**Product:** a six-axis collaborative robot arm with a cup gripper, for counter mounting

**Who needs it and why**
- A firm that rents out unattended coffee stations to malls and events.
- The arm takes a paper cup, holds it under the machine, tilts it while it fills and hands it over.
- Stations are moved often, wiped daily and knocked by the public.

**Performance**
- Payload 5 kg at the tool flange; reach 810 mm, shoulder to wrist.
- Every axis 90°/s; base and wrist axes turn one full turn each way.
- Cup position repeats within 0.5 mm.
- Runs on 48 V, typically 200 W, from a separate controller.

**Size and mass**
- No more than 30 kg with mounting and gripper, for two people to lift.
- Mounting inside a 200 mm circle, supply plug aside.
- Wrist joints no more than 85 mm in diameter, to work between spout and dispenser.

**Must fit**
- Counter: eight M6 threads on Ø120.
- Arm's own foot: four M8 on Ø132, as on the stands the firm owns.
- Tools: ISO 9409-1-50-4-M6.
- Cup: 12 oz, rim Ø90, body Ø85 tapering to Ø60, 111 mm high.

**Safety and environment**
- Stops on touching a person.
- On power loss from rest, the tool drops no more than 10 mm and the cup stays held.
- One person can free someone with drive power off.
- Coffee, milk and steam: the arm to IP54.

**Service**
- A technician changes any joint's electronics on site without parting the arm.

**Volume, price and maker**
- 200 a year; a mid-priced product, so cost counts but not above uptime.
- The maker is a small-series machine builder. Assembly is by hand, and tooling must pay back at 200 sets a year.

---

## What a stretched arm asks of each joint

The worst case is the arm level, with 5 kg at the flange. The wrist's two offsets (96 and 90 mm) put the flange up to √(96² + 90²) = 132 mm beyond the first wrist axis. The payload alone then gives:

- shoulder: 5 × 9.81 × (0.810 + 0.132) = 46 N m
- elbow: 5 × 9.81 × (0.395 + 0.132) = 26 N m
- first wrist axis: 5 × 9.81 × 0.132 = 6.5 N m

The arm's own weight comes on top. These totals are estimates, to be tested:

| Joint | Needed, N m | Gear rated / peak | Motor × 101 | Brake × 101 |
|---|---|---|---|---|
| Base | 50, in a 0.3 s ramp | 87 / 204 | 162 | 202 |
| Shoulder | 110 held, 160 in the ramp | 87 / 204 | 162 | 202 |
| Elbow | 49 held, about 60 in the ramp | 52 / 107 | 81 | 121 |
| Wrist 1, the worst of three | 8.5 held | 10 / 36 | 30 | 40 |

Motor figures are rated torque before losses. At an assumed 75% efficiency the shoulder's ramp asks 160 / (101 × 0.75) = 2.1 N m of its motor, above the rated 1.6 but within the 1.6 × 16 / 9 = 2.8 N m of its peak current. The shoulder exceeds its gear's rated torque when stretched, and so does the elbow in its ramp. That stays open: the 110 N m held stays below the 140 N m the shoulder's gear may bear on average, and a coffee arm works mostly folded, but the life of both gears must be worked out from the station's cycle before release. One that falls short must give way to a larger gear; at the shoulder that would thicken both big joints.

## Six joints from three sizes

| Choice | Taken | Alternative | Why it loses |
|---|---|---|---|
| Reducer | strain wave, 101:1 | planetary | 5 arcmin of play is 1.2 mm at 810 mm; the brief allows 0.5 |
| Wrist gear | size 14, Ø70, in a Ø76 barrel | size 17, Ø80 | with the same 2.8 mm wall the barrel is Ø86; the limit is 85 |
| Forearm | 97 mm back toward the base axis | 97 mm outward | its centreline would lie 235 mm from that axis, not 41 |
| Links | tube with covers | load-bearing castings | two more long patterns and cores, for 200 sets a year |
| Wiring | through hollow joints | lead strapped outside | cannot follow the wrist's full turns |

Base and shoulder share the large joint (Ø118), the elbow is medium (Ø96), and three small ones make the wrist. Links of 415 and 395 mm give the reach.

## One stack round a cable tube

From the output backward come the output flange, gear with crossed roller bearing, end cap, frameless motor, brake, two encoders and drive board. All but the board surround one cable tube, bored 15 mm (8 mm in the wrists); its wires go on through a slot in the board.

The gear thrusts on its wave generator both ways, by up to 165 N. The shaft's front bearing is therefore fixed between a land and a snap ring, while the rear one slides against a wave spring. Both rings of the front bearing are pressed, so it has C3 clearance.

One encoder reads the motor, so the drive can hold the load before its brake opens. The other reads the output through the cable tube. Its 19 bits resolve 2π × 810 / 2¹⁹ = 0.01 mm at full reach. A soft steel screen stands between brake and encoders.

Radial screws join each output to the next piece. At the large gear's peak, 204 / (0.050 × 16) = 255 N falls on each M4, and 160 N m of tilt adds up to 2 × 160 / (0.050 × 16) = 400 N. The crossed roller bearing's moment rating must be confirmed against the 160 N m case on ordering.

## Links that are stiff inside and smooth outside

The upper arm tube is Ø70 × 5, bored to Ø61 at its ends. There, the ramp's 160 N m gives 160,000 × 35 / 499,000 = 11 MPa. Even tripled at the screw holes that is 34 MPa, so stiffness matters more than strength. The forearm is Ø55 × 4. Flanges are bonded and screwed into both ends. Two like half covers hide each tube, with their screws under black tape.

## Holding a paper cup

Two fingers swing on meshing gears, driven by one servo. Parallel slides would need guides that milk can clog. The fingers close round the cup 10 mm below its rim, where it is 83 mm across, so its taper hangs in them and little squeeze is needed. Opened 7°, the tips stand about 94 mm apart and the cup can leave forward. The servo has a power-off brake.

## Made 200 times a year

| Pieces | Material | Process and what it asks |
|---|---|---|
| Housings, elbow | aluminium A356 | sand cast, since cores form the rooms; seats machined |
| Base, tool flange, end caps, brake plates, arm flanges, gripper body | aluminium 6061-T6 | turned, then drilled or milled; round shapes |
| Arm tubes | aluminium 6061-T6 | stock tube, faced and bored |
| Encoder carriers | aluminium 6061-T6 | turned blank, legs milled |
| Output flanges | aluminium 7075-T6 | turned, drilled |
| Motor shafts | 42CrMo4 | turned, journals ground |
| Cable tubes | stainless 304 | turned, one flat |
| Table plate | steel S235 | laser-cut, bevelled, drilled |
| Brake screens; cable and servo plates | DX51D; aluminium 5052-H32 | laser-cut |
| Jaws, fingers | stainless 420 | laser-cut, hardened |
| Finger gears; pinion | brass C360; steel C45 | hobbed |
| Covers, lids | ABS | moulded; even walls, draft |
| Crown discs; rims | ABS; PA12 | laser-cut; printed |

Motors, gears, bearings, brakes, encoders, seals and the gripper servo are bought.

## Wires that twist through a full turn

Supply, brake line and bus run from board to board through every joint. Grommets hold the loose wires at the front of each cable tube and behind it, so they twist on the axis over 107 to 150 mm. The bus is an unjacketed twisted pair. A 3 A fuse at the elbow guards the thinner wires beyond. The gripper needs only a short loop from the tool socket.

A separate 24 V line alone feeds the joints' brake coils and gate drivers. When it falls, these brakes close without any processor.

## Building it and opening it again

Each joint is built and run in on the bench. The shoulder joint is screwed to the base joint first, because the foot would block its lower screws. Both then go on the foot, and upper arm, elbow, forearm and wrist follow, each harness being plugged as its joint goes on. Link flanges are screwed to their joints before the tube covers the screws, and the harness is mated before the tube is bonded. On site, the foot must come off its table plate first, because it covers the counter's screws.

For service, a taped disc peels off the lid and uncovers two screws. Behind the lid lie the cable plate and the board. The read heads and the output's encoder ring draw out as one cartridge, but the cable tube's set screws lie in the output flange's hub, so that joint must first be parted from its neighbour. The carrier must instead take its read heads from the board's side, so that they come out past the rings while the tube stays. Its web then loses some stiffness and some of the board's heat path, which has to be worked out.

## Check against the brief

| Target | Verdict |
|---|---|
| 5 kg | to be tested; the shoulder exceeds its gear's rated torque when stretched, and a full 5 kg must sit close to the flange |
| 810 mm | met: 415 + 395 |
| 90°/s | to be tested; 1,515 rpm at the motors |
| Full turns | to be tested: nothing in the joints stops them, but the wires' life in twist is unproven; software must keep the arm off table, plug and its own links |
| 0.5 mm repeatability | to be tested |
| 48 V, 200 W typical | to be tested; a stretched lift takes 110 × 1.57 = 173 W before losses |
| 30 kg | to be tested; the mass budget is 25.8 kg |
| 200 mm mounting | met: Ø178 |
| 85 mm wrist | met: Ø76 |
| Counter, foot, tool face, cup | met: eight holes for M6 on Ø120; four for M8 on Ø132; four M6 on Ø50, with Ø63 pilot and Ø31.5 recess; fingers curved to the cup's Ø83 |
| Stop on contact | to be tested; sensed from motor current |
| 10 mm drop | to be tested: a free rod's tip falls 1.5 × 9.81 × 0.02² / 2 = 2.94 mm in the 20 ms that the joints' brakes take to close, and 2.94 × 202 / (202 − 110) = 6.5 mm until the shoulder's brake has stopped it. Brakes of 30 ms would let it sink 14.5 mm; the quicker ones may cost more |
| Cup held | to be tested; servo brake |
| Freeing a person | to be tested; the controller must supply a battery-backed release, as the arm has no button for it |
| IP54 | to be tested for the arm; the gripper's finger windows are open, so it needs a splash-proof servo, or the buyer's word, not in yet, that IP54 ends at the tool flange |
| Moved, wiped, knocked | to be tested; the load of a knock on gears and bearings has to be worked out first |
| Electronics changed on site | missed in part: drive boards come out through each lid, but changing an encoder means parting that joint |
| Mid price, tooling | not costed; the price, and the payback of moulds and patterns at 200 sets a year, are due before release |

## Shut-in read heads

The model that follows still has them. This change holds up the arm's release, because a station can't wait for its arm to be parted.

design.py (build123d, millimetres) builds the pieces and their assembly, and ends with product, the parts list, where each made piece names the folder of its shop programs. Its other words: bodies: what moves as one, the first standing still; joins: how the copies of a body hold; joints: a tree, each at 0 in the pose drawn; loose: taken away before the rest moves; couples: gears, screws, belts and cables; order: each copy with the way it comes from, and how far; show: about six seconds of the product at work; stands: false if it is held, hung or bolted down; mounted: what a wall, door or bench holds; yearly: how many are made in a year; spec: the ratings, loads, sizes and flows of such a product; drives: what moves each axis; tools: tool points with their payload; unit: two parts of one bought reducer or screw; harnesses: wires and cables with their ends, holds and runs, cut to length. Part 1 of 3:

FILE: design.py
"""Six-axis collaborative arm, 5 kg and 810 mm, on its table plate, with a cup gripper."""

from collections import defaultdict, namedtuple
from functools import cache
from math import acos, asin, atan2, cos, degrees, hypot, pi, radians, sin, tan
from types import SimpleNamespace as Sizes

from build123d import *


# ---------------------------------------------------------------- skeleton and pose
UPPER_ARM_LENGTH, FOREARM_LENGTH = 415, 395
BASE_TURN, SHOULDER_TILT, ELBOW_BEND, WRIST_TURN, TOOL_TURN = 90, -27.2, 139.4, 90, 180
WRIST_TILT = SHOULDER_TILT + ELBOW_BEND - 90  # keeps the fifth axis level
SHOULDER_RANGE, ELBOW_RANGE, FULL_RANGE = 135, 150, 360  # each way
RATIO, SPEED = 101, 90  # fixed flexspline of 200 teeth, ring of 202; degrees a second

# ---------------------------------------------------------------- fits and threads
SLIP, BOND, LEAD_IN = 0.04, 0.06, 0.5  # play of a pilot and of a bonded seat, on the diameter; chamfer
SEAT_PRESS, JOURNAL_PRESS, STRETCH = 0.01, 0.006, 0.96  # bearing seats M6, journals k5; a rubber ring's bore over its shaft
CAM_PRESS, CLOSE, RELIEF = 0.045, 0.02, 0.1  # a nose (h6) over its wave generator's bore (H7); play of an encoder's seat; a shaft's relief before a journal
EDGE_BREAK, SLOT_PLAY = 0.4, 1  # chamfer on cut edges that a hand meets; a dowel slot's length over its width
PITCH = {2: 0.4, 2.5: 0.45, 3: 0.5, 4: 0.7, 6: 1, 8: 1.25, 10: 1, 14: 1, 17: 1}
CLEAR = {2: 2.4, 2.5: 2.9, 3: 3.4, 4: 4.5, 6: 6.6, 8: 9}
CAP_HEAD = {2: (3.8, 1.5), 2.5: (4.5, 2), 3: (5.5, 2.5), 4: (7, 3), 6: (10, 5), 8: (13, 6)}  # ISO 4762: head, key
SUNK_HEAD = 2.24  # ISO 10642: head over thread

# ---------------------------------------------------------------- joints
# A joint's frame: z = 0 is the housing's front face, +z runs to the lid, +x to the side port.
# What sits on a motor shaft of 25 (J1 to J3) and of 17 (J4 to J6); the snap rings' grooves are those of Seeger SW and SB
SHAFT_25 = Sizes(d=25, bore=20, nose=23, tip=22, seat=28.5, bearing="6805", bearing_d=37, bearing_w=7, race_d=28.8, seal_d=35, tip_seal=(28, 4),
                 boss_d=44, screw=3, tube=19, tube_bore=15, tube_bearing=Sizes(d=17, bearing="6703", bearing_d=23, bearing_w=4, race_d=19),
                 ring_d=36, web=3.5, legs=(64, 80), carrier_screw=30, board_d=80, board_flat=29, pillar_circle=71, lid_screws=46,
                 shaft_ring=Sizes(groove=24.2, edge=27.7, t=1.2), bore_ring=Sizes(groove=38.2, edge=33.6, t=1.5), preload=50,
                 plug_h=16, tube_plug=(12.4, 16), port_plug=(22.5, 20.3), motor_plug=(18, -27), plug_slot=Sizes(length=15, width=12, x=0))
SHAFT_17 = Sizes(d=17, bore=13, nose=16, tip=15, seat=19.5, bearing="6803", bearing_d=26, bearing_w=5, race_d=19.9, seal_d=25, tip_seal=(21, 3),
                 boss_d=32, screw=2.5, tube=12, tube_bore=8, tube_bearing=Sizes(d=10, bearing="6700", bearing_d=15, bearing_w=4, race_d=11.6),
                 ring_d=26, web=3.5, legs=(44, 58), carrier_screw=25, board_d=60, board_flat=22, pillar_circle=50, lid_screws=32,
                 shaft_ring=Sizes(groove=16.4, edge=19.9, t=1.2), bore_ring=Sizes(groove=27, edge=23.5, t=1.2), preload=35,
                 plug_h=9, tube_plug=(14, 9.4), port_plug=(14, 15.8), motor_plug=(15, -19), plug_slot=Sizes(length=13, width=8, x=2.5))
SPLINE_FACE, NECK_LAP, SEAL_W, LAND, FLAT = -1, 2, 4, 2.5, 0.5
RING_ROOM, RING_PLAY, RING_GAP = 3, 0.05, 20  # the front bearing's depth in its cap; a snap ring's play each side, its gap in degrees
HUB_FLOAT = 0.2  # the brake hub's end play
STATOR_STEP, STACK_PLAY, NEST, SEAT_WALL, HUB_L = 1, 1, 3, 1.7, 5  # NEST: the rear bearing reaches into the end winding
WASHER_T, SCREEN_T, SCALE_W, SCALE_HUB, AIR, HEAD_GAP, HEAD_T = 0.5, 0.5, 2.5, 3.5, 0.5, 0.4, 3.5  # encoders
BOARD_T, BOARD_GAP, PILLAR_AF, CABLE_PLATE_T, CABLE_PLATE_W, GROMMET_HOLE, WIRE_SLOT = 1.6, 2, 5.5, 3, 8, 6.5, 3.2
PILLAR_ANGLES, BRAKE_LEAD, MOTOR_HEAD, OUTPUT_HEAD = (90, 180, 270), 114, 148, 230  # degrees from the port
LEG_SIDES, LEG_EDGES, LEG_SCREW, WEB_FLAT, WEB_FILLET = (-1, 1, 1), (-3.5, 10.5), 6.3, 6, 4.2  # a carrier's legs, sideways from each pillar
GAP_PAD = Sizes(at=(-5.5, -21), size=(16, 14, 2.5))  # under the bridge of the 80 mm boards, at its free thickness
LEAD_NOTCH = (9, 5.5)  # width and depth in the board's edge
LEAD_SLOT, CAST_STOCK = 13, 1.5
SEAM_TILT, RIM_TILT, CROWN_TILT = 24, 12, 8
LID_WALL, RIM_WALL, LID_LIP, CAST_PLAY, DISC_T, RIB_T, DRAFT = 2, 1.6, 2, 1, 0.5, 1, 0.6
PRY_W, PRY_NICK, PRY_REACH, PRY_DEPTH = 6, 1.2, 3, 0.5  # for a fingernail under a crown disc
GASKET_W, GASKET_T, GASKET_GAP = 3, 2, 1.35
BAND_W, BAND_SQUEEZE = 6.5, 0.9


def joint(name, shaft, **sizes):
    """One size of joint, with the stations that follow from its stack."""
    j = Sizes(name=name, shaft=shaft, **sizes)
    j.port_d, j.neck_d = j.barrel - 2, j.gear_d - 1
    j.spline_end = SPLINE_FACE + j.spline_w
    j.ring_start = j.spline_end + 0.5
    j.hat_end = j.ring_end + j.hat_t
    j.shoulder = j.hat_end + j.cap_t
    j.iron_start = j.shoulder + j.spigot
    j.iron_end = j.iron_start + j.stack
    j.seat = j.iron_end + j.spigot
    j.step_d, j.rear_bearing = j.stator_d - 2 * STATOR_STEP, j.seat - NEST
    j.plate_end = j.rear_bearing + shaft.bearing_w + 2
    j.plate_t, j.brake_end = j.plate_end - j.seat, j.plate_end + j.brake_w
    j.screen_end = j.brake_end + WASHER_T + SCREEN_T
    j.motor_ring = j.screen_end + AIR
    j.shaft_start, j.shaft_end = SPLINE_FACE - shaft.tip_seal[1] + AIR, j.motor_ring + SCALE_W + SCALE_HUB
    j.output_ring = j.shaft_end + AIR
    j.carrier = j.output_ring + SCALE_W + AIR
    j.board = j.carrier + shaft.web + BOARD_GAP
    j.cable_plate = j.board + BOARD_T + j.pillar
    j.front_shoulder = j.shoulder - RING_ROOM
    j.front_bearing = j.front_shoulder - shaft.bearing_w
    j.shaft_ring, j.seal = j.front_bearing - shaft.shaft_ring.t, j.front_bearing - LAND - SEAL_W
    j.tube_start, j.tube_end = -j.gap - HUB_L, j.carrier + shaft.tube_bearing.bearing_w
    j.lead_r = (j.stator_d + j.rotor_d) / 4 + 1
    return j


LARGE = joint("Large", SHAFT_25, barrel=118, front=61, port=67, arm_port=72, gap=10, seam=44, rim=(54, 65), crown=(45, 76),
              wall=4, web=10, pilot=100, port_bore=88, arm_circle=100, arm_screws=12, arm_screw=4, screw=4,
              gear=25, gear_d=110, gear_circle=102, gear_screws=12, race_d=90, ring_end=30, hat_t=3, hat_bore=88,
              spline_d=85, spline_w=10, flex_d=63, out_circle=77, out_screws=16, cap_t=4, spigot=6,
              stator_d=85, rotor_d=50, stack=20, plate_d=102, plate_circle=95, brake_d=63, brake_w=15, brake_screw=22,
              watts=400, motor_nm=1.6, amps=9, wire="AWG16", brake_nm=2, rated=87, peak=204, pillar=12, bundle=3.6, drive="Drive board 80",
              grams=dict(outer=470, inner=440, spline=185, flex=105, wave=120, stator=620, rotor=195, brake=300, disc=10, hub=15))
MEDIUM = joint("Medium", SHAFT_25, barrel=96, front=50, port=55, arm_port=55, gap=8, seam=36, rim=(44, 57), crown=(36, 68),
               wall=3.5, web=9, pilot=82, port_bore=72, arm_circle=81, arm_screws=8, arm_screw=4, screw=3,
               gear=20, gear_d=90, gear_circle=84, gear_screws=12, race_d=74, ring_end=25, hat_t=3, hat_bore=72,
               spline_d=70, spline_w=8, flex_d=50, out_circle=62, out_screws=16, cap_t=3, spigot=4.5,
               stator_d=70, rotor_d=41, stack=14, plate_d=84, plate_circle=78, brake_d=56, brake_w=12, brake_screw=18,
               watts=200, motor_nm=0.8, amps=6, wire="AWG18", brake_nm=1.2, rated=52, peak=107, pillar=8, bundle=3.3, drive="Elbow drive board",
               grams=dict(outer=275, inner=280, spline=110, flex=75, wave=65, stator=310, rotor=75, brake=190, disc=8, hub=12))
SMALL = joint("Small", SHAFT_17, barrel=76, front=41, port=47, arm_port=51, gap=8, seam=28, rim=(35, 43), crown=(27.5, 54),
              wall=3.5, web=9, pilot=62, port_bore=52, arm_circle=62, arm_screws=8, arm_screw=3, screw=3,
              gear=14, gear_d=70, gear_circle=64, gear_screws=8, race_d=55, ring_end=20, hat_t=2.5, hat_bore=54,
              spline_d=50, spline_w=6, flex_d=35.5, out_circle=44, out_screws=8, cap_t=3, spigot=4,
              stator_d=50, rotor_d=29, stack=12, plate_d=64, plate_circle=58, brake_d=42, brake_w=10, brake_screw=14,
              watts=100, motor_nm=0.3, amps=2.6, wire="AWG22", brake_nm=0.4, rated=10, peak=36, pillar=5, bundle=3, drive="Drive board 60",
              grams=dict(outer=160, inner=140, spline=43, flex=42, wave=25, stator=130, rotor=35, brake=90, disc=4, hub=6))

# ---------------------------------------------------------------- links
# Covers: diameters along the link, and the edges of each turn of its band, measured from the port face at its root
UPPER_ARM = Sizes(name="Upper arm", root=LARGE, tip=MEDIUM, span=UPPER_ARM_LENGTH - LARGE.arm_port - MEDIUM.arm_port,
                  root_d=117, waist=[(35, 113), (80, 97), (128, 85), (185, 87), (235, 92)], tip_d=94, band=(122, 141),
                  tube=70, tube_wall=5, socket=61, bundle=LARGE.bundle, ribs=(45, 160, 240), bosses=(131.5,))
ELBOW_D, ELBOW_DROP, ELBOW_PORT, ELBOW_STUB_D, ELBOW_FLARE = 94, 47, 51, 76, (19, 42.7)
ELBOW_WALL, ELBOW_BORE_L = 4.5, 22
FOREARM = Sizes(name="Forearm", root=SMALL, tip=SMALL, span=FOREARM_LENGTH - ELBOW_PORT - SMALL.arm_port,
                root_d=76, waist=[(45, 71.5), (75, 68), (105, 65.5), (165, 65), (240, 69.5)], tip_d=75.5, band=(203, 221, 239),
                tube=55, tube_wall=4, socket=48, bundle=MEDIUM.bundle, ribs=(42, 150, 260), bosses=(210, 230))
COLLAR_W, TAPE_T = 2.5, 1
FLANGE_T = {3: 7, 4: 9}  # by its screws' size
FLANGE_PILOT = {3: 8, 4: 5}
SPIGOT_L, SPIGOT_WALL, TUBE_SCREWS, COVER_WALL, WELL_D, WELL_L = 30, 6, 4, 2, 6, 28
FLANGE_WEB, FLANGE_HOLE, TONGUE_L, TONGUE_END, ROOT_FILLET = 3, 20, 2, 12, 0.6
COVER_SEAM = Plane.ZX.offset(0.15)  # shows as a fine line
LOCK_SCREW_IN = 5  # set screw on the crown of the forearm's wrist port

# ---------------------------------------------------------------- base
PLATE_D, PLATE_RIM = 178, 4
PLATE_T, BASE_FLOOR, WASHER = 10, 7, (16, 8.4, 1.6)  # the plate is bevelled under its rim
BASE_FLANGE_D, BASE_FLANGE_T, BASE_D, BASE_H, BASE_FILLET, BASE_CIRCLE = 149, 9, 115, 26, 6, 132
TABLE_CIRCLE, BASE_DOWEL_CIRCLE, EARTH_AT = 120, 102, (-22, 24)
SOCKET_ANGLE, SOCKET_Z, SOCKET_FACE, SOCKET_L = 67, 16.5, 56, 24
SOCKET_AF, SOCKET_RELIEF, NUT_GRIP = 19, 28, 8  # the flange is relieved for a deep socket spanner and the plug's nut

# ---------------------------------------------------------------- tool flange: ISO 9409-1-50-4-M6
TOOL_D, TOOL_SHOULDER, TOOL_FACE = 75, -43, -49
ISO_PILOT, ISO_RECESS, ISO_CIRCLE, TOOL_FLOOR = 63, 31.5, 50, -34
PAD_W, PAD_H, PAD_Z, PAD_FLOOR, PAD_CORNER, CLIP_ANGLE = 29, 17.5, -28, 33, 1.6, 44
TOOL_SOCKET_Z, TOOL_SOCKET_FACE, TOOL_SOCKET_L, PAD_LEAD_Z, TOOL_BOARD_D, TOOL_BOARD_CIRCLE, TOOL_SPACER = -21, 36, 9, -24, 49, 41, 3
TOOL_BUS_PLUG = (-14.5, 0)

# ---------------------------------------------------------------- gripper: z = 0 on the tool face, +x along the fingers
GRIPPER_TURN, SHELL_TOP, SHELL_BOTTOM, SHELL_TOP_D, SHELL_BOTTOM_D, SHELL_SCREW_Z = -16, 5.8, -87, 75, 91, -6
SCALLOP_W, SCALLOP_R, SCALLOP_DEPTH, LEAD_Z, LEAD_D = 50, 12, 3.5, -31, 3.4
NOTCH_W, NOTCH_H, NOTCH_CORNER = 6, 2, 1.6  # in the shell's lower rim, under the front screw
ADAPTER_D, ADAPTER_T, SHELL_BORE, FLOOR_D, FLOOR_RIM, FLOOR_T, FLOOR_CIRCLE = 68, 12, 72, 88, 4, 8.5, 79
MODULE, GEAR_TEETH, PINION_TEETH, BACKLASH, GEAR_T, PIVOT_X, PIVOT_D, PINION_ANGLE = 1, 30, 17, 0.08, 5.9, 8, 5, 195
SERVO_D, SERVO_L, SERVO_CIRCLE, SERVO_PILLAR, SERVO_PLATE_T = 25, 50, 17, 12, 3
SHELL_SCREWS = (0, 85, 180, 270)  # the rear one stands off the pattern, so that the shell goes on one way only
LINING_T, FINGER_SQUEEZE = 1.5, 4  # degrees that the fingers close further, on a cup's narrow foot in the dispenser
SERVO_POSTS, JAW_HOLES = [(-14, 26), (-28, -3), (-13, -9)], [(9.5, -4), (9.5, 4)]
JAW_PINS, JAW_PIN_D, JAW_PIN_L, JAW_HEEL, JAW_NECK, PIVOT_HEAD = [(5.4, -5), (5.4, 5)], 2, 14, 2.8, 15, 9
JAW_T, JAW_L, JAW_W, JAW_ROOT, FINGER_T, FINGER_W, FINGER_KNEE, FINGER_TIP, FINGER_SWING = 6, 38, 8, 15, 4, 8, 68, 45, 7
CUP_X, CUP_RIM_D, CUP_TOP_D, CUP_FOOT_D, CUP_H, CUP_PROUD = 126, 90, 85, 60, 111, 10
GEAR_Z = SHELL_BOTTOM + FLOOR_T
JAW_Z = GEAR_Z + GEAR_T
FINGER_Z = JAW_Z + JAW_T
PIVOT_Y = MODULE * GEAR_TEETH / 2
GRIP_R = (CUP_TOP_D - (CUP_TOP_D - CUP_FOOT_D) * CUP_PROUD / CUP_H) / 2
WINDOW = Sizes(y=PIVOT_Y + 1, z=JAW_Z + (JAW_T + FINGER_T) / 2, w=18, h=JAW_T + FINGER_T + 3, corner=3.1)
SHELL_FOOT = SHELL_BOTTOM + 6

UP, DOWN, ALONG_X = Vector(0, 0, 1), Vector(0, 0, -1), Vector(1, 0, 0)
STANDING = (Align.CENTER, Align.CENTER, Align.MIN)


# ================================================================ features
def polar(r, angle, z=0):
    return Vector(r * cos(radians(angle)), r * sin(radians(angle)), z)


PINION_AT = Vector(PIVOT_X, PIVOT_Y) + polar(MODULE * (GEAR_TEETH + PINION_TEETH) / 2, PINION_ANGLE)
LEAD_ANGLE = degrees(atan2(PINION_AT.Y, PINION_AT.X))

# A pattern of holes. spots: (mouth, way in); kind: drilled, tapped, reamed or flat; sink: countersink's diameter
Holes = namedtuple("Holes", "spots d depth kind through sink", defaults=("drilled", False, 0))
# Of two dowels, one locates in a reamed hole; the other only clocks, in a slot that points at the first
DowelSlot = namedtuple("DowelSlot", "plane d depth")


def spaced(count, first=0):
    return [first + k * 360 / count for k in range(count)]


def axial(circle, angles, z, way=UP):
    return [(polar(circle / 2, a, z), way) for a in angles]


def radial(d, angles, z):
    return [(polar(d / 2, a, z), polar(-1, a)) for a in angles]


def point(frame, at):
    return (frame * Pos(Vector(at))).position


def heading(frame, way):
    return point(frame, way) - frame.position


def carried(frame, patterns):
    return [h._replace(spots=[(point(frame, at), heading(frame, way)) for at, way in h.spots]) for h in patterns]


def tapped(spots, d, engaged):
    """Blind threads that run 1.6 pitches past the screw's tip."""
    return Holes(spots, d, engaged + 1.6 * PITCH[d], "tapped")


def drill_size(h):
    """Diameter and full depth of the drill that starts a hole."""
    if h.kind == "tapped":
        return round(h.d - PITCH[h.d] + 0.001, 2 if h.d < 3 else 1), h.depth + (3.7 if h.through else 1.6) * PITCH[h.d]
    if h.kind == "reamed":
        return round(h.d - (0.2 if h.d > 3 else 0.1), 1), h.depth + 0.6 + h.through
    return h.d, h.depth + 0.5 * h.through


def drill(patterns):
    for h in patterns:
        with Locations(*[Plane(at, z_dir=way) for at, way in h.spots]):
            Cylinder(h.d / 2, h.depth, align=STANDING, mode=Mode.SUBTRACT)
            if h.kind in ("tapped", "reamed") and not h.through:
                Cylinder(drill_size(h)[0] / 2, drill_size(h)[1], align=STANDING, mode=Mode.SUBTRACT)
            if h.sink:
                Cone(h.sink / 2, 1, h.sink / 2 - 1, align=STANDING, mode=Mode.SUBTRACT)


def dowel_seats(spots, d, depth):
    """The hole and the slot for a pair of dowels."""
    (first, _), (second, way) = spots
    return Holes(spots[:1], d, depth, "reamed"), DowelSlot(Plane(second, x_dir=second - first, z_dir=way), d, depth)


def cut_slot(slot):
    with BuildSketch(slot.plane) as s:
        SlotOverall(slot.d + SLOT_PLAY, slot.d)
    extrude(s.sketch, slot.depth, mode=Mode.SUBTRACT)


def half_section(corners):
    """Corners (diameter, z) of a turned shape; a third number chamfers that corner, or rounds it if negative."""
    with BuildSketch() as s:
        Polygon(*[(c[0] / 2, c[1]) for c in corners], align=None)
        for d, z, size in (c for c in corners if len(c) == 3):
            corner = s.vertices().sort_by_distance((d / 2, z, 0))[0]
            chamfer(corner, size) if size > 0 else fillet(corner, -size)
    return Plane.XZ * s.sketch


def turn(corners, frame=Location(), mode=Mode.ADD):
    revolve(frame * half_section(corners), Axis(frame.position, heading(frame, UP)), mode=mode)


def ring(outer, inner, z0, z1, frame=Location(), mode=Mode.ADD):
    turn([(inner, z0), (outer, z0), (outer, z1), (inner, z1)], frame, mode)


def block(x0, x1, width, z0, z1, mode=Mode.ADD):
    with Locations(((x0 + x1) / 2, 0, z0)):
        Box(x1 - x0, width, z1 - z0, align=STANDING, mode=mode)


def wells(spots, d):
    """Drafted cones that stand on screw seats: a moulding's bosses, or the wells in them."""
    with BuildPart() as p:
        with Locations(*[Plane(at, z_dir=-way) for at, way in spots]):
            Cone(d / 2, d / 2 + WELL_L * tan(radians(2 * DRAFT)), WELL_L, align=STANDING)
    return p.part


def slant(z, tilt):
    """A plane through the axis at z that rises toward the port."""
    return Plane(Pos(0, 0, z) * Rot(0, -tilt, 0))


def seam(j):
    return slant(j.front + j.seam, SEAM_TILT)


def side_frame(x, z):
    return Plane((x, 0, z), x_dir=UP, z_dir=ALONG_X).location


def neck_frame(j):
    """The frame of the output that a housing's neck takes."""
    return side_frame(j.port + j.gap, j.front)


def arm_frame(j):
    return side_frame(j.arm_port, j.front)


ELBOW_ARM = side_frame(ELBOW_PORT, -ELBOW_DROP)


# ================================================================ the faces between joints
def neck_spots(j, d):
    return radial(d, spaced(j.out_screws, 180 / j.out_screws), -j.gap / 2)


def neck_dowel(j, way):
    return Holes(axial((j.pilot + j.port_bore) / 2, [0], -j.gap, way), 2.5, 4, "reamed")


def neck_holes(j):
    return [Holes(neck_spots(j, j.neck_d), CLEAR[j.screw], (j.neck_d - j.pilot) / 2 + 0.5, through=True, sink=SUNK_HEAD * j.screw),
            neck_dowel(j, DOWN)]


def neck_outline(j):
    """The neck that slips over an output flange, from its shoulder round to its bore."""
    return [(j.neck_d, -j.gap), (j.neck_d, NECK_LAP, LEAD_IN), (j.pilot, NECK_LAP, LEAD_IN), (j.pilot, -j.gap), (j.port_bore, -j.gap)]


def arm_spots(j, z, way):
    return axial(j.arm_circle, spaced(j.arm_screws, 180 / j.arm_screws), z, way)


def arm_port_holes(j):
    return [tapped(arm_spots(j, 0, DOWN), j.arm_screw, 4 * j.arm_screw - FLANGE_T[j.arm_screw]),
            Holes(axial(j.arm_circle, [90], 0, DOWN), 4, 5, "reamed")]


def gear_spots(j, z):
    return axial(j.gear_circle, spaced(j.gear_screws, 45 + 180 / j.gear_screws), z)


def plate_spots(j, z):
    return axial(j.plate_circle, spaced(4, 45), z, DOWN)


def brake_spots(j, z):
    return axial(j.brake_d - 6.5, spaced(3, 60), z, DOWN)


def pillar_spots(s, z):
    return axial(s.pillar_circle, PILLAR_ANGLES, z, DOWN)


def carrier_spots(s, z):
    circle = sum(s.legs) / 2
    return axial(circle, [a + side * degrees(asin(2 * LEG_SCREW / circle)) for a, side in zip(PILLAR_ANGLES, LEG_SIDES)], z, DOWN)


def carrier_dowels(j, way):
    return axial(sum(j.shaft.legs) / 2, PILLAR_ANGLES[::2], j.plate_end, way)


def stator_key(j):
    """A pin through the sleeve runs in a groove of the stack, and so turns the motor's leads to their slot."""
    return Holes(radial(j.stator_d + 2 * j.wall + 2, [0], j.iron_end - 2.2), 2.5, j.wall + 2.5, "reamed", through=True)


# ================================================================ housings, elbow and lids
def port_blend(j, length):
    """The side port: round at its end, it flows into the barrel, widely at the flanks and tightly in the crotches."""
    big, small = j.barrel / 2, j.port_d / 2
    angles = [2 * pi * k / 48 for k in range(48)]

    def on_blend(t, a):
        crease = asin(small * sin(a) / big)
        round_barrel = crease + (radians(86) * sin(a) - crease) * t * t
        r = big - 0.4 * t**3
        x = r * cos(round_barrel) + (length - big * cos(crease)) * (1 - t) ** 2
        return Vector(x, r * sin(round_barrel), j.front + (small + (4 + 1.5 * cos(a)) * t * t) * cos(a))

    def loop(points):
        return Wire([Edge.make_spline(points, periodic=True, parameters=list(range(len(points) + 1)))])

    loops = [loop([on_blend(k / 6, a) for a in angles]) for k in range(7)]
    root = loop([Vector(0, 0.8 * small * sin(a), j.front + 0.8 * small * cos(a)) for a in angles])
    faces = [Face(loops[0]), *Shell.make_loft(loops).faces(), *Shell.make_loft([loops[-1], root], ruled=True).faces(), Face(root)]
    return Solid(Shell(faces)).fix()


@cache
def housing_room(size):
    """The cored room behind the gear's web: round the stator sleeve, between four ribs, and out through the port."""
    j = {k.name: k for k in (LARGE, MEDIUM, SMALL)}[size]
    inside, sleeve, floor, top = j.barrel - 2 * j.wall, j.stator_d + 2 * j.wall, j.shoulder + j.web, j.seat + CAST_STOCK
    with BuildPart() as p:
        ring(j.port_d - 9, 0, sleeve / 4, min(j.barrel / 2 - 4, j.arm_port - 14), side_frame(0, j.front))
        ring(j.port_bore - 4, 0, sleeve / 4, j.barrel / 2 + 3, side_frame(0, j.front))
        split(bisect_by=Plane.XY.offset(floor + 2.5))
        turn([(sleeve, floor, -2), (inside, floor, -2), (inside, 1.3 * j.barrel), (0, 1.3 * j.barrel), (0, top), (sleeve, top)], Rot(0, 0, 180))
        ring(sleeve, 0, 0, top, Rot(0, 0, 180), Mode.SUBTRACT)
        with PolarLocations(0, 4, 45):
            block(sleeve / 2 - 2, 0.7 * j.barrel, 2 * j.screw + 1, 0, top, Mode.SUBTRACT)
    return p.part


def housing_holes(j, necked):
    """Holes for gear and stator, from the rear, and at the port."""
    front = [Holes(gear_spots(j, j.shoulder), j.screw, j.web + 1, "tapped", through=True)]
    rear = [tapped(plate_spots(j, j.seat), j.screw, 7)]
    port = carried(neck_frame(j), neck_holes(j)) if necked else carried(arm_frame(j), arm_port_holes(j))
    front.append(stator_key(j))
    if j is SMALL and not necked:
        port += carried(arm_frame(j), [Holes(radial(j.port_d + 1, [0], -LOCK_SCREW_IN), 3, 12, "tapped", through=True)])
    return front, rear, port


def make_housing(j, necked):
    """A T housing. Its port has either a neck for the next joint's output, or a face for a link."""
    length = j.port if necked else j.arm_port
    with BuildPart() as p:
        Cylinder(j.barrel / 2, 2 * j.barrel, align=STANDING, rotation=(0, 0, 180))
        add(port_blend(j, length))
        split(bisect_by=seam(j), keep=Keep.BOTTOM)
        add(housing_room(j.name), mode=Mode.SUBTRACT)
        # One stepped bore centres end cap, stator and brake plate; the stator stops on its step
        gear_room = j.gear_d + 0.4
        turn([(0, 0), (gear_room + 2 * LEAD_IN, 0), (gear_room, LEAD_IN), (gear_room, j.shoulder), (j.stator_d, j.shoulder, LEAD_IN),
              (j.stator_d, j.iron_end), (j.step_d, j.iron_end), (j.step_d, j.seat, LEAD_IN), (j.plate_d + 1, j.seat), (j.plate_d + 1, j.seat + 3),
              (0, j.seat + 3)], mode=Mode.SUBTRACT)
        port = side_frame(length, j.front)
        ring(j.port_bore, 0, j.barrel / 2 - length, 0, port, Mode.SUBTRACT)
        if necked:
            turn(neck_outline(j)[:-1], neck_frame(j))
        else:
            turn([(0, 0), (j.port_bore + 2 * LEAD_IN, 0), (j.port_bore, -LEAD_IN), (0, -LEAD_IN)], port, Mode.SUBTRACT)
        drill(sum(housing_holes(j, necked), []))
    return p.part


def elbow_skin():
    with BuildPart() as p:
        with BuildSketch(Plane.XZ):
            with BuildLine():
                RadiusArc((0, -ELBOW_DROP - ELBOW_D / 2), (-ELBOW_D / 2, -ELBOW_DROP), ELBOW_D / 2)
                Polyline((-ELBOW_D / 2, -ELBOW_DROP), (-ELBOW_D / 2, 0), (0, 0), (0, -ELBOW_DROP - ELBOW_D / 2))
            make_face()
        revolve(axis=Axis.Z)
        with BuildSketch(Plane((0, 0, -ELBOW_DROP), x_dir=ALONG_X, z_dir=(0, -1, 0))):
            with BuildLine():
                TangentArc((ELBOW_PORT, ELBOW_STUB_D / 2), ELBOW_FLARE, tangent=(-1, 0))
                Polyline(ELBOW_FLARE, (ELBOW_FLARE[0], 0), (ELBOW_PORT, 0), (ELBOW_PORT, ELBOW_STUB_D / 2))
            make_face()
        revolve(axis=Axis((0, 0, -ELBOW_DROP), ALONG_X))
        split(bisect_by=Plane.XY.offset(-MEDIUM.gap), keep=Keep.BOTTOM)
    return p.part


def elbow_room():
    with BuildPart() as p:
        with Locations((0, 0, -ELBOW_DROP)):
            Sphere(ELBOW_D / 2 - ELBOW_WALL, rotation=(0, 0, 180))
    return p.part


def elbow_holes():
    return neck_holes(MEDIUM), carried(ELBOW_ARM, arm_port_holes(SMALL))


def make_elbow():
    with BuildPart() as p:
        add(elbow_skin())
        chamfer(p.faces().filter_by(GeomType.PLANE).edges(), EDGE_BREAK)
        add(elbow_room(), mode=Mode.SUBTRACT)
        ring(MEDIUM.port_bore, 0, -ELBOW_DROP, 0, mode=Mode.SUBTRACT)
        turn(neck_outline(MEDIUM)[:-1])
        bore = SMALL.port_bore
        turn([(0, 0), (bore + 2 * LEAD_IN, 0), (bore, -LEAD_IN), (bore, -ELBOW_BORE_L), (0, -ELBOW_BORE_L)], ELBOW_ARM, Mode.SUBTRACT)
        drill(sum(elbow_holes(), []))
    return p.part


def slanted_round(r, z, tilt):
    """A section on a slanted plane that is round when seen along the axis."""
    with BuildSketch(slant(z, tilt)) as s:
        Ellipse(r / cos(radians(tilt)), r)
    return s.sketch


def lid_sections(j, inset, top_inset):
    steps = (0, 0.25, 0.5, 0.75, 1)
    return [slanted_round(j.barrel / 2 - inset - (j.barrel / 2 - j.rim[0] + top_inset - inset) * (0.15 * t + 0.85 * t**3),
                          j.front + j.seam + (j.rim[1] - j.seam) * t, SEAM_TILT + (RIM_TILT - SEAM_TILT) * t) for t in steps]


def bevel_sections(j, inset, drop=0):
    narrowing = (j.rim[0] - j.crown[0]) / (j.crown[1] - j.rim[1])
    return [slanted_round(j.rim[0] - inset, j.front + j.rim[1], RIM_TILT),
            slanted_round(j.crown[0] - inset + drop * narrowing / 2, j.front + j.crown[1] - drop, CROWN_TILT)]


def lid_room(j):
    inset = RIM_WALL + LID_WALL + 0.4
    with BuildPart() as p:
        loft(lid_sections(j, LID_WALL, inset))
        loft(bevel_sections(j, inset, LID_WALL))
    return p.part


def lid_edge(j):
    return seam(j).offset(GASKET_GAP)


def disc_seat(j):
    return slant(j.front + j.crown[1], CROWN_TILT).offset(-DISC_T)


def disc_radius(j):
    return j.crown[0] - RIM_WALL - 0.3


def lid_spots(j, above):
    return axial(j.shaft.lid_screws, spaced(2, 90), j.cable_plate + CABLE_PLATE_T + above, DOWN)


def make_lid(j):
    """Three ribs guide it into the housing. Two screws draw its bosses onto the cable plate, which sets the gasket's squeeze."""
    lip = j.barrel / 2 - j.wall - CAST_PLAY
    with BuildPart() as within:
        loft(lid_sections(j, 1, RIM_WALL + 1))
        loft(bevel_sections(j, RIM_WALL + 1, 1))
        split(bisect_by=lid_edge(j))
        with BuildPart():
            ring(2 * lip, 0, 0, 2 * j.barrel, Rot(0, 0, 30))
            split(bisect_by=lid_edge(j).offset(0.5), keep=Keep.BOTTOM)
    with BuildPart() as inside:
        for at in (polar(lip + 1.3, a) for a in spaced(3, 60)):
            with BuildSketch(Plane((at.X, at.Y, j.front + j.seam + at.X * tan(radians(SEAM_TILT)) - LID_LIP), x_dir=at, z_dir=UP)):
                Rectangle(5, RIB_T)
            extrude(amount=j.barrel / 2, taper=-DRAFT)
        add(wells(lid_spots(j, 0), WELL_D + 3))
        add(within.part, mode=Mode.INTERSECT)
    with BuildPart() as p:
        loft(lid_sections(j, 0, 0))
        loft(bevel_sections(j, RIM_WALL + BOND))
        add(lid_room(j), mode=Mode.SUBTRACT)
        split(bisect_by=lid_edge(j))
        split(bisect_by=disc_seat(j), keep=Keep.BOTTOM)
        add(inside.part)
        add(wells(lid_spots(j, LID_WALL), WELL_D), mode=Mode.SUBTRACT)
        drill([Holes(lid_spots(j, LID_WALL), CLEAR[3], LID_WALL)])
        with BuildSketch(disc_seat(j)):
            with Locations((disc_radius(j), 0)):
                RectangleRounded(2 * PRY_REACH, PRY_W, 1)
        extrude(amount=-PRY_DEPTH, taper=20, mode=Mode.SUBTRACT)
    return p.part


def make_crown_disc(j):
    """Hides the lid's screws; it sits on transfer tape, and peels off from the nick over the lid's pry pocket."""
    nick = (PRY_W**2 / 4 + PRY_NICK**2) / (2 * PRY_NICK)
    with BuildPart() as p:
        with BuildSketch():
            Circle(disc_radius(j))
            with Locations((disc_radius(j) - PRY_NICK + nick, 0)):
                Circle(nick, mode=Mode.SUBTRACT)
        extrude(amount=DISC_T)
    return p.part


def make_lid_gasket(j):
    """At its free thickness; the lid squeezes it by a third."""
    with BuildPart() as p:
        ring(j.barrel - 0.4, j.barrel - 0.4 - 2 * GASKET_W, 0, 2 * j.barrel)
        split(bisect_by=seam(j))
        split(bisect_by=seam(j).offset(GASKET_T), keep=Keep.BOTTOM)
    return p.part


def make_rim(j):
    with BuildPart() as p:
        loft(bevel_sections(j, 0))
        loft(bevel_sections(j, RIM_WALL), mode=Mode.SUBTRACT)
    return p.part


# ================================================================ inside a joint: made pieces
def hub_spots(j, d):
    """Two set screws hold the cable tube in the output flange's hub; the first stands on its flat."""
    return radial(d, [a + 180 / j.out_screws for a in (180, 270)], j.tube_start + HUB_L / 2)


def output_flange_holes(j):
    return [Holes(axial(j.out_circle, spaced(j.out_screws), -j.gap), CLEAR[j.screw], j.gap + SPLINE_FACE, through=True),
            neck_dowel(j, UP),
            tapped(neck_spots(j, j.pilot), j.screw, 2 * j.screw + 4 - (j.neck_d - j.pilot) / 2),
            Holes(hub_spots(j, j.shaft.tube + 9), 3, 5.5, "tapped", through=True)]


def make_output_flange(j):
    s, d = j.shaft, j.pilot - SLIP
    bore, hub, pocket, floor = s.tube - 1, s.tube + 9, s.tip_seal[0], SPLINE_FACE - s.tip_seal[1]
    with BuildPart() as p:
        turn([(bore, j.tube_start, 0.3), (hub, j.tube_start, 0.3), (hub, -j.gap), (d, -j.gap, LEAD_IN), (d, NECK_LAP, 0.3),
              (j.spline_d, NECK_LAP, LEAD_IN), (j.spline_d, SPLINE_FACE), (pocket, SPLINE_FACE, 0.3), (pocket, floor), (bore, floor, LEAD_IN)])
        drill(output_flange_holes(j))
    return p.part


def make_cable_tube(j):
    """Brings the output's angle to the rear. Its turned tail carries the encoder ring against a shoulder, and the ball bearing next to it."""
    s, step = j.shaft, j.shaft_start + 1
    seat, journal = s.tube - 1 - CLOSE, s.tube_bearing.d + JOURNAL_PRESS
    with BuildPart() as p:
        turn([(s.tube_bore, j.tube_start), (seat, j.tube_start, 0.3), (seat, step), (s.tube, step), (s.tube, j.output_ring),
              (journal, j.output_ring), (journal, j.tube_end, 0.3), (s.tube_bore, j.tube_end)])
        block((s.tube - 1) / 2 - FLAT, s.tube, s.tube, j.tube_start, j.tube_start + HUB_L, Mode.SUBTRACT)
    return p.part


def end_cap_holes(j):
    return [Holes(gear_spots(j, j.hat_end), CLEAR[j.screw], j.cap_t, through=True)]


def ring_groove(snap, z):
    """Diameter, from and to of the groove of a snap ring that stands on z."""
    return snap.groove, z - RING_PLAY, z + snap.t + RING_PLAY


def end_cap_blank(j):
    s, spigot, step = j.shaft, j.stator_d - SLIP, j.hat_end - 1.2
    seat, land, rim = s.bearing_d - SEAT_PRESS, s.bearing_d - 4, j.iron_start - STACK_PLAY
    with BuildPart() as p:
        turn([(s.seal_d, j.seal, LEAD_IN), (s.boss_d, j.seal, LEAD_IN), (s.boss_d, step), (j.hat_bore - SLIP, step, 0.3),
              (j.hat_bore - SLIP, j.hat_end), (j.gear_d - 0.2, j.hat_end, 0.3), (j.gear_d - 0.2, j.shoulder, 0.3), (spigot, j.shoulder),
              (spigot, rim, 0.3), (j.stator_d - 3.5, rim), (j.stator_d - 3.5, j.shoulder), (seat, j.shoulder, LEAD_IN),
              (seat, j.front_bearing), (land, j.front_bearing), (land, j.seal + SEAL_W), (s.seal_d, j.seal + SEAL_W)])
    return p.part


def make_end_cap(j):
    """Holds the shaft's fixed bearing between a land and a snap ring: the wave generator thrusts both ways, with up to 165 N."""
    groove, z0, z1 = ring_groove(j.shaft.bore_ring, j.front_shoulder)
    with BuildPart() as p:
        add(end_cap_blank(j))
        ring(groove, 0, z0, z1, mode=Mode.SUBTRACT)
        drill(end_cap_holes(j))
    return p.part


def across_flats(s):
    return s.tip + 0.2


def shaft_flats(j):
    """From and to of the pairs of flats that drive the wave generator and the brake hub."""
    return [(-0.5, j.spline_end), (j.plate_end, j.motor_ring + 0.5)]


def motor_shaft_blank(j):
    s, rear = j.shaft, j.rear_bearing + j.shaft.bearing_w
    nose, relief, journal, collar, tail = s.nose + CAM_PRESS, s.d - RELIEF, s.d + JOURNAL_PRESS, s.seat + 1.5, s.tip - CLOSE
    with BuildPart() as p:
        turn([(s.bore, j.shaft_start), (s.tip, j.shaft_start, 0.3), (s.tip, 0), (nose, LEAD_IN), (nose, j.spline_end), (relief, j.spline_end),
              (relief, j.seal - 1), (journal, j.seal - 0.5), (journal, j.front_shoulder), (s.seat, j.front_shoulder), (s.seat, j.shoulder + 1),
              (collar, j.shoulder + 1), (collar, j.iron_start), (s.seat, j.iron_start), (s.seat, j.rear_bearing, 0.3), (journal, j.rear_bearing),
              (journal, rear), (relief, rear + 0.5), (relief, j.motor_ring, 0.3), (tail, j.motor_ring), (tail, j.shaft_end, 0.3),
              (s.bore, j.shaft_end)])
    return p.part


def make_motor_shaft(j):
    """Wave generator, bearings, rotor and encoder ring each stop on a shoulder; only the two journals are tight in a bearing.
    A snap ring keeps the front bearing against its shoulder."""
    s = j.shaft
    with BuildPart() as p:
        add(motor_shaft_blank(j))
        ring(s.seat, *ring_groove(s.shaft_ring, j.shaft_ring), mode=Mode.SUBTRACT)
        for z0, z1 in shaft_flats(j):
            with PolarLocations(0, 2):
                block(across_flats(s) / 2, s.d, s.d, z0, z1, Mode.SUBTRACT)
    return p.part


def brake_plate_holes(j):
    return [Holes(plate_spots(j, j.plate_end), CLEAR[j.screw], j.plate_t, through=True),
            Holes(brake_spots(j, j.plate_end) + carrier_spots(j.shaft, j.plate_end), j.shaft.screw, j.plate_t, "tapped", through=True),
            Holes(carrier_dowels(j, DOWN), 2.5, j.plate_t, "reamed", through=True)]


def winding_groove(j):
    return j.step_d - 3, j.shaft.bearing_d + 2 * SEAT_WALL


def brake_plate_blank(j):
    s, spigot = j.shaft, j.step_d - SLIP
    floor = j.rear_bearing + s.bearing_w + 1
    with BuildPart() as p:
        turn([(spigot, j.rear_bearing, 0.3), (spigot, j.seat), (j.plate_d, j.seat), (j.plate_d, j.plate_end, 0.3), (s.bearing_d - 4, j.plate_end),
              (s.bearing_d - 4, floor), (s.bearing_d + CLOSE, floor), (s.bearing_d + CLOSE, j.rear_bearing, LEAD_IN)])
    return p.part


def make_brake_plate(j):
    """The rear bearing floats in it against the wave spring."""
    with BuildPart() as p:
        add(brake_plate_blank(j))
        ring(*winding_groove(j), j.rear_bearing, j.seat, mode=Mode.SUBTRACT)
        # The motor's leads and the harness pass through this slot
        with BuildSketch(Plane.XY.offset(j.iron_end)):
            with Locations((j.lead_r - 3 + 20, 0)):
                RectangleRounded(40, LEAD_SLOT, 3.2)
        extrude(amount=j.plate_end - j.iron_end, mode=Mode.SUBTRACT)
        drill(brake_plate_holes(j))
    return p.part


def make_brake_screen(j):
    """Soft steel, held off the brake's coil on stainless washers: it leads the stray field past the encoders."""
    with BuildPart() as p:
        ring(j.brake_d, j.shaft.d + 5, 0, SCREEN_T)
        drill([Holes(brake_spots(j, SCREEN_T), CLEAR[j.shaft.screw], SCREEN_T)])
    return p.part


HEAD_SCREWS, HEAD_PEGS = [(4.5, -4.5), (4.5, 4.5)], [(2, 0), (6, 0)]


def head_frame(j, angle):
    """A read head hangs under the carrier's web; x = 0 is the magnet ring's rim."""
    return Rot(0, 0, angle) * Pos(j.shaft.ring_d / 2, 0, j.carrier)


def head_spots(j, places, z, way):
    return [(point(head_frame(j, a), (*at, z)), way) for a in (MOTOR_HEAD, OUTPUT_HEAD) for at in places]


def carrier_screw_seat(j):
    return j.seat + 0.5 + j.shaft.carrier_screw


def carrier_dowel_seats(j):
    return dowel_seats(carrier_dowels(j, UP), 2.5, 3.5)


def carrier_holes(j):
    """Holes from the brake's side, and from the board's."""
    s, seat = j.shaft, carrier_screw_seat(j)
    below = [carrier_dowel_seats(j)[0]]
    above = [Holes(carrier_spots(s, j.board), 2 * s.screw, j.board - seat, "flat"),
             Holes(carrier_spots(s, seat), CLEAR[s.screw], seat - j.plate_end, through=True), tapped(pillar_spots(s, j.board), 3, 4.5),
             Holes(head_spots(j, HEAD_SCREWS, s.web, DOWN), 2, s.web, "tapped", through=True),
             Holes(head_spots(j, HEAD_PEGS, s.web, DOWN), 2, s.web, "reamed", through=True)]
    return below, above


def leg_strips(s):
    start = s.legs[0] / 2 - 4
    with BuildSketch() as strips:
        for a, side in zip(PILLAR_ANGLES, LEG_SIDES):
            with Locations(Rot(0, 0, a) * Pos(start, side * sum(LEG_EDGES) / 2)):
                Rectangle(s.legs[1] / 2 + 10 - start, LEG_EDGES[1] - LEG_EDGES[0], align=(Align.MIN, Align.CENTER))
    return strips.sketch


def carrier_boss(s):
    return s.tube_bearing.bearing_d + 2 * SEAT_WALL


def carrier_web(s):
    """Cut back between the legs for the leads, and on the port's side for the plugs' pins."""
    with BuildSketch() as web:
        Circle(s.legs[0] / 2 - 0.5)
        with Locations((WEB_FLAT, 0)):
            Rectangle(s.legs[0], s.legs[0], align=(Align.MIN, Align.CENTER), mode=Mode.SUBTRACT)
        Circle(carrier_boss(s) / 2 + 0.5)
        add(leg_strips(s))
        corners = [v for v in web.vertices() if abs(v.X - WEB_FLAT) < 0.01 or abs(hypot(v.X, v.Y) - s.legs[0] / 2 + 0.5) < 0.01]
        fillet(corners, WEB_FILLET)
    return web.sketch


def carrier_blank(j):
    (inside, outside), seat = j.shaft.legs, j.shaft.tube_bearing.bearing_d - SEAT_PRESS
    with BuildPart() as p:
        turn([(inside, j.plate_end, 0.3), (outside, j.plate_end, 0.3), (outside, j.board, 0.3), (seat - 1.6, j.board), (seat - 1.6, j.tube_end),
              (seat, j.tube_end), (seat, j.carrier, 0.3), (inside, j.carrier)])
    return p.part


def make_encoder_carrier(j):
    """Bridges the brake on three legs, two of them dowelled. It holds the cable tube's bearing and both read heads true to each other,
    carries the drive board, and leads the bridge's heat to the brake plate and the housing."""
    s, deck = j.shaft, j.board - BOARD_GAP
    with BuildPart() as kept:
        extrude(Pos(0, 0, j.plate_end) * leg_strips(s), j.board - j.plate_end, UP)
        ring(s.legs[0], 0, deck, j.board, mode=Mode.SUBTRACT)
        extrude(Pos(0, 0, j.carrier) * carrier_web(s), s.web, UP)
        ring(carrier_boss(s), 0, deck, j.tube_end + 0.8)
    with BuildPart() as p:
        add(carrier_blank(j))
        add(kept.part, mode=Mode.INTERSECT)
        drill(sum(carrier_holes(j), []))
        cut_slot(carrier_dowel_seats(j)[1])
    return p.part


def cable_plate_threads(s):
    return [Holes(axial(s.lid_screws, spaced(2, 90), CABLE_PLATE_T, DOWN), 3, CABLE_PLATE_T, "tapped", through=True)]


def cable_plate_blank(s):
    posts = [at for at, _ in pillar_spots(s, 0)[::2]]
    with BuildPart() as p:
        with BuildSketch():
            SlotCenterToCenter(s.pillar_circle, CABLE_PLATE_W, rotation=90)
            with Locations((-CABLE_PLATE_W / 2, 0)):
                RectangleRounded(10, 20, 4)
            Circle(GROMMET_HOLE / 2, mode=Mode.SUBTRACT)
            Rectangle(s.board_d, WIRE_SLOT, align=(Align.MIN, Align.CENTER), mode=Mode.SUBTRACT)
            with Locations(*posts):
                Circle(CLEAR[3] / 2, mode=Mode.SUBTRACT)
        extrude(amount=CABLE_PLATE_T)
    return p.part


def make_cable_plate(s):
    """Carries the wires' grommet and the lid. The wires slip out through its slot, so that the board can be changed."""
    with BuildPart() as p:
        add(cable_plate_blank(s))
        drill(cable_plate_threads(s))
    return p.part


def drive_board_blank(s):
    r, (width, depth) = s.board_d / 2, LEAD_NOTCH
    with BuildPart() as p:
        with BuildSketch():
            Circle(r)
            with Locations((s.board_flat + r, 0)):
                Rectangle(2 * r, 2 * r, mode=Mode.SUBTRACT)
            with Locations(*[Rot(0, 0, a) * Pos(r, 0) for a in (BRAKE_LEAD, MOTOR_HEAD, OUTPUT_HEAD)]):
                RectangleRounded(2 * depth, width, 1, mode=Mode.SUBTRACT)
            # The plug of the cable tube's wires passes through this slot
            with Locations((s.plug_slot.x, 0)):
                SlotOverall(s.plug_slot.length, s.plug_slot.width, mode=Mode.SUBTRACT)
            with Locations(*[at for at, _ in pillar_spots(s, 0)]):
                Circle(1.6, mode=Mode.SUBTRACT)
        extrude(amount=BOARD_T)
    return p.part


def make_drive_board(s):
    x, y = s.motor_plug
    with BuildPart() as p:
        add(drive_board_blank(s))
        if s is SHAFT_17:
            drill([Holes([(Vector(x + dx, y + 7.18), UP) for dx in (-2.5, 2.5)], 1.7, BOARD_T)])  # pegs of the Nano-Fit header
    return p.part


# ================================================================ inside a joint: bought pieces
def make_ring(outer, inner, width):
    with BuildPart() as p:
        ring(outer, inner, 0, width)
    return p.part


def make_wave_spring(s):
    return make_ring(s.bearing_d - 0.4, s.bearing_d - 3.6, 1)  # its waves are drawn as a flat ring of the fitted height


def make_snap_ring(snap):
    inner, outer = sorted((snap.groove, snap.edge))
    with BuildPart() as p:
        revolve(half_section([(inner, 0), (outer, 0), (outer, snap.t), (inner, snap.t)]), Axis.Z, 360 - RING_GAP)
    return p.part


def motor_ring_threads(s):
    return [Holes(radial(s.tip - CLOSE + 6, (135, 225), SCALE_W + SCALE_HUB / 2), 2, 3.2)]


def make_motor_encoder_ring(s):
    """Sold on a hub with two set screws. The hub keeps its poles 4 mm from those of the output's ring."""
    with BuildPart() as p:
        ring(s.ring_d, s.tip, 0, SCALE_W)
        ring(s.tip - CLOSE + 6, s.tip, SCALE_W, SCALE_W + SCALE_HUB)
        drill(motor_ring_threads(s))
    return p.part


def make_output_encoder_ring(s):
    """Bonded on the cable tube's journal, between its shoulder and the bearing."""
    bore, hub = s.tube_bearing.d + JOURNAL_PRESS + CLOSE, s.tube_bearing.race_d
    with BuildPart() as p:
        turn([(bore, 0, 0.3), (s.ring_d, 0), (s.ring_d, SCALE_W), (hub, SCALE_W), (hub, SCALE_W + AIR), (bore, SCALE_W + AIR)])
    return p.part


def make_slide_ring(j):
    width = j.gap - BAND_W
    with BuildPart() as p:
        ring(j.barrel - 0.4, j.neck_d, 0, 1)
        ring(j.barrel - 0.4, j.barrel - 2.8, 0, width)
    return p.part


def make_sealing_band(j):
    """Stretched over the neck, at its free width: squeezed in the gap, it presses the slide ring on the housing."""
    with BuildPart() as p:
        ring(j.barrel - 1.4, j.neck_d, 0, BAND_W)
        ring(j.port_d - 0.4, j.neck_d, -BAND_SQUEEZE, 0)
    return p.part


def roller_track(j, d):
    middle = (j.ring_start + j.ring_end) / 2
    return [(d, middle - 2), (d + 4, middle), (d, middle + 2)]

def make_outer_race(j):
    with BuildPart() as p:
        turn([(j.gear_d, j.ring_end), (j.gear_d, j.ring_start), (j.race_d, j.ring_start), *roller_track(j, j.race_d), (j.race_d, j.ring_end)])
        drill([Holes(gear_spots(j, j.ring_start), CLEAR[j.screw], j.ring_end)])
    return p.part


def inner_race_threads(j):
    return [Holes(axial(j.out_circle, spaced(j.out_screws), j.spline_end), j.screw, 8.5)]


def make_inner_race(j):
    d, end = j.race_d - BOND, j.ring_end - 0.5
    with BuildPart() as p:
        turn([(j.flex_d + 2, end), (j.flex_d + 2, j.spline_end), (d, j.spline_end), *roller_track(j, d), (d, end)])
        drill(inner_race_threads(j))
    return p.part


def make_circular_spline(j):
    d = j.spline_d - SLIP
    with BuildPart() as p:
        turn([(j.flex_d + 0.2, SPLINE_FACE), (d, SPLINE_FACE, 0.4), (d, j.spline_end), (j.flex_d + 0.2, j.spline_end)])
        drill([Holes(axial(j.out_circle, spaced(j.out_screws), SPLINE_FACE), CLEAR[j.screw], j.spline_w)])
    return p.part


def make_flexspline(j):
    # Oval and toothed as sold; drawn round and smooth
    brim = j.ring_end + 0.3
    with BuildPart() as p:
        turn([(j.flex_d - 1, 0), (j.flex_d, 0), (j.flex_d, brim), (j.hat_bore, brim), (j.hat_bore, j.ring_end), (j.gear_d, j.ring_end),
              (j.gear_d, j.hat_end), (j.hat_bore, j.hat_end, 0.3), (j.hat_bore, brim + 0.5), (j.flex_d - 1, brim + 0.5)])
        drill([Holes(gear_spots(j, j.ring_end), CLEAR[j.screw], j.hat_t)])
    return p.part


def flatted_bore(d, across, z0, z1):
    with BuildSketch(Plane.XY.offset(z0)) as bore:
        Circle(d / 2)
        Rectangle(across, 2 * d, mode=Mode.INTERSECT)
    extrude(bore.sketch, z1 - z0, UP, mode=Mode.SUBTRACT)


def make_wave_generator(j):
    """The solid cam, ordered with a two-flat bore (the catalogue allows 28, 23 and 17), inside its flexible ball bearing."""
    cam = 0.71 * j.flex_d
    with BuildPart() as p:
        turn([(0, 0), (cam, 0), (cam, 0.3), (j.flex_d - 1.2, 0.3), (j.flex_d - 1.2, j.spline_end), (0, j.spline_end)])
        flatted_bore(j.shaft.nose, across_flats(j.shaft) + CLOSE, 0, j.spline_end)
    return p.part


def make_stator(j):
    with BuildPart() as p:
        ring(j.stator_d - BOND, j.rotor_d + 1, j.iron_start, j.iron_end)
        ring(j.step_d - 4, j.rotor_d + 2, j.shoulder + 1, j.seat - 1)  # potted end windings
        block(j.stator_d / 2 - 1.3, j.stator_d, 2.7, j.iron_start, j.iron_end, Mode.SUBTRACT)
    return p.part


def make_rotor(j):
    with BuildPart() as p:
        ring(j.rotor_d - 4, j.shaft.seat + BOND, j.iron_start, j.iron_end)
        magnet = half_section([(j.rotor_d - 4, j.iron_start), (j.rotor_d, j.iron_start), (j.rotor_d, j.iron_end), (j.rotor_d - 4, j.iron_end)])
        revolve([(Rot(0, 0, a) * magnet).face() for a in spaced(16)], Axis.Z, 19)
    return p.part


def make_brake(j):
    """Friction plate, armature, springs and coil; the disc runs in the slot between the first two."""
    with BuildPart() as p:
        ring(j.brake_d, j.shaft.d + 5, j.plate_end, j.brake_end)
        ring(j.brake_d - 12, 0, j.plate_end + 1.5, j.plate_end + 3.7, mode=Mode.SUBTRACT)
        drill([Holes(brake_spots(j, j.brake_end), CLEAR[j.shaft.screw], j.brake_w)])
    return p.part


def brake_spline(s, play=0):
    with BuildSketch() as teeth:
        Circle(s.d / 2 + 1 + play)
        with PolarLocations(s.d / 2 + 1, 12):
            Rectangle(2 + 2 * play, 2.5 + play)
    return teeth.sketch


def make_brake_hub(j):
    """Slips on the shaft's flats, and is shut in between their ends and the motor's encoder ring."""
    s, end = j.shaft, j.motor_ring - HUB_FLOAT
    with BuildPart() as p:
        extrude(Pos(0, 0, j.plate_end) * brake_spline(s), 6.5, UP)
        ring(s.d + 2, 0, j.plate_end, end)
        flatted_bore(s.d - RELIEF + SLIP, across_flats(s) + CLOSE, j.plate_end, end)
    return p.part


def make_brake_disc(j):
    """Floats on the hub's spline, so that the armature clamps it against the friction plate; drawn released."""
    with BuildPart() as p:
        with BuildSketch(Plane.XY.offset(j.plate_end + 1.6)):
            Circle((j.brake_d - 13) / 2)
            add(brake_spline(j.shaft, SLIP), mode=Mode.SUBTRACT)
        extrude(amount=2)
    return p.part


def make_read_head(reach):
    """Two pegs set its gap to the ring."""
    with BuildPart() as p:
        block(HEAD_GAP, 8, 14, -HEAD_T, 0)
        block(HEAD_GAP, 8, 4.4, -reach, 0)
        with Locations(*HEAD_PEGS):
            Cylinder(1 - CLOSE / 2, 2, align=STANDING)
        drill([Holes([(Vector(*at), DOWN) for at in HEAD_SCREWS], CLEAR[2], HEAD_T)])
    return p.part


def make_gap_pad():
    with BuildPart() as p:
        Box(*GAP_PAD.size, align=STANDING)
    return p.part


def make_shaft_seal(d, outside, width):
    """Its open side, at z = 0, faces the grease."""
    with BuildPart() as p:
        turn([(outside, 0), (outside, width, 0.4), (d + 1.5, width), (d, 1.2), (d, 0.6), (d + 2, 0.6), (d + 3, width - 1),
              (outside - 2, width - 1), (outside - 2, 0)])
    return p.part


def make_bearing_ring(s, outer):
    # The balls are drawn as a ridge on the inner ring
    d, middle, ridge = s.race_d + 0.1 * outer, s.bearing_w / 2, s.bearing_w / 4
    track = [(d, 0), (d, middle - ridge), (d + 2 * ridge, middle), (d, middle + ridge), (d, s.bearing_w)]
    with BuildPart() as p:
        turn([*track, (s.bearing_d if outer else s.d, s.bearing_w, 0.3), (s.bearing_d if outer else s.d, 0, 0.3)])
    return p.part


def make_grommet(hole, wall, bore):
    with BuildPart() as p:
        turn([(bore, -1), (hole + 2.5, -1, 0.4), (hole + 2.5, 0), (hole, 0), (hole, wall), (hole + 2.5, wall), (hole + 2.5, wall + 1, 0.4),
              (bore, wall + 1)])
    return p.part


def make_wire_plug(j):
    """A slit rubber plug that grips the wires where they leave the cable tube."""
    bore = j.shaft.tube_bore
    with BuildPart() as p:
        turn([(j.bundle, -1), (bore + 3, -1, 0.4), (bore + 3, 0), (bore / STRETCH, 0), (bore / STRETCH, 4, 0.6), (bore - 3, 4), (j.bundle, 2)])
    return p.part


# ================================================================ links
def tube_spots(d, z):
    return radial(d, spaced(TUBE_SCREWS, 45), z)


def arm_flange_holes(j, link):
    t = FLANGE_T[j.arm_screw]
    return [Holes(arm_spots(j, 0, UP), CLEAR[j.arm_screw], t, through=True),
            Holes(axial(j.arm_circle, [90], 0), 4, 4, "reamed"),
            Holes(tube_spots(link.socket, t + SPIGOT_L / 2), 4, SPIGOT_WALL + 0.5, "tapped", through=True)]


def make_arm_flange(j, link):
    """Screwed to its joint first, then bonded and screwed into the tube. Its web holds the harness's grommet, and its bright collar shows."""
    t, pilot, collar = FLANGE_T[j.arm_screw], -FLANGE_PILOT[j.arm_screw], j.port_d + 1
    spigot, bore, ledge = link.socket - BOND, link.socket - 2 * SPIGOT_WALL, j.port_d - 2 * COVER_WALL - 0.8
    with BuildPart() as p:
        turn([(j.port_bore - 8, pilot), (j.port_bore - SLIP, pilot, LEAD_IN), (j.port_bore - SLIP, 0), (collar, 0, 0.3), (collar, COLLAR_W, 0.3),
              (ledge, COLLAR_W), (ledge, t, 0.3), (spigot, t), (spigot, t + SPIGOT_L, 1), (bore, t + SPIGOT_L, 1), (bore, FLANGE_WEB),
              (FLANGE_HOLE, FLANGE_WEB, LEAD_IN), (FLANGE_HOLE, 0, LEAD_IN), (j.port_bore - 8, 0)])
        drill(arm_flange_holes(j, link))
    return p.part


def tube_ends(link):
    return FLANGE_T[link.root.arm_screw], link.span - FLANGE_T[link.tip.arm_screw]


def arm_tube_holes(link):
    z0, z1 = tube_ends(link)
    screws = tube_spots(link.tube, z0 + SPIGOT_L / 2) + tube_spots(link.tube, z1 - SPIGOT_L / 2)
    return [Holes(screws, CLEAR[4], link.tube_wall + 0.5, through=True, sink=SUNK_HEAD * 4),
            Holes([spot for z in link.bosses for spot in radial(link.tube, spaced(2, 90), z)], 3, link.tube_wall + 0.5, "tapped", through=True)]


def make_arm_tube(link):
    """Both ends are faced and bored for the flanges' spigots."""
    (z0, z1), bore, depth = tube_ends(link), link.tube - 2 * link.tube_wall, SPIGOT_L + 1
    with BuildPart() as p:
        turn([(link.socket, z0, LEAD_IN), (link.tube, z0), (link.tube, z1), (link.socket, z1, LEAD_IN), (link.socket, z1 - depth),
              (bore, z1 - depth - 1), (bore, z0 + depth + 1), (link.socket, z0 + depth)])
        drill(arm_tube_holes(link))
    return p.part


def waist_line(link, inset=0):
    rows = [(COLLAR_W + 0.1, link.root_d), *link.waist, (link.span - COLLAR_W - 0.1, link.tip_d)]
    return Edge.make_spline([Vector(d / 2 - inset, z) for z, d in rows])


def cover_radius(link, z):
    return waist_line(link).find_intersection_points(Axis((0, z, 0), ALONG_X))[0].X


def cover_solid(link, inset=0, run_out=0):
    line = waist_line(link, inset)
    start, end, past = line @ 0, line @ 1, Vector(0, run_out)
    with BuildPart() as p:
        with BuildSketch(Plane.XZ.rotated((0, 0, -90))):
            with BuildLine():
                add(line)
                Polyline(end, *[end + past] * bool(run_out), (0, end.Y + run_out), (0, start.Y - run_out), *[start - past] * bool(run_out), start)
            make_face()
        revolve(axis=Axis.Z)
    return p.part


def cover_spots(link, above):
    return [(Vector(0, link.tube / 2 + above, z), Vector(0, -1, 0)) for z in link.bosses]
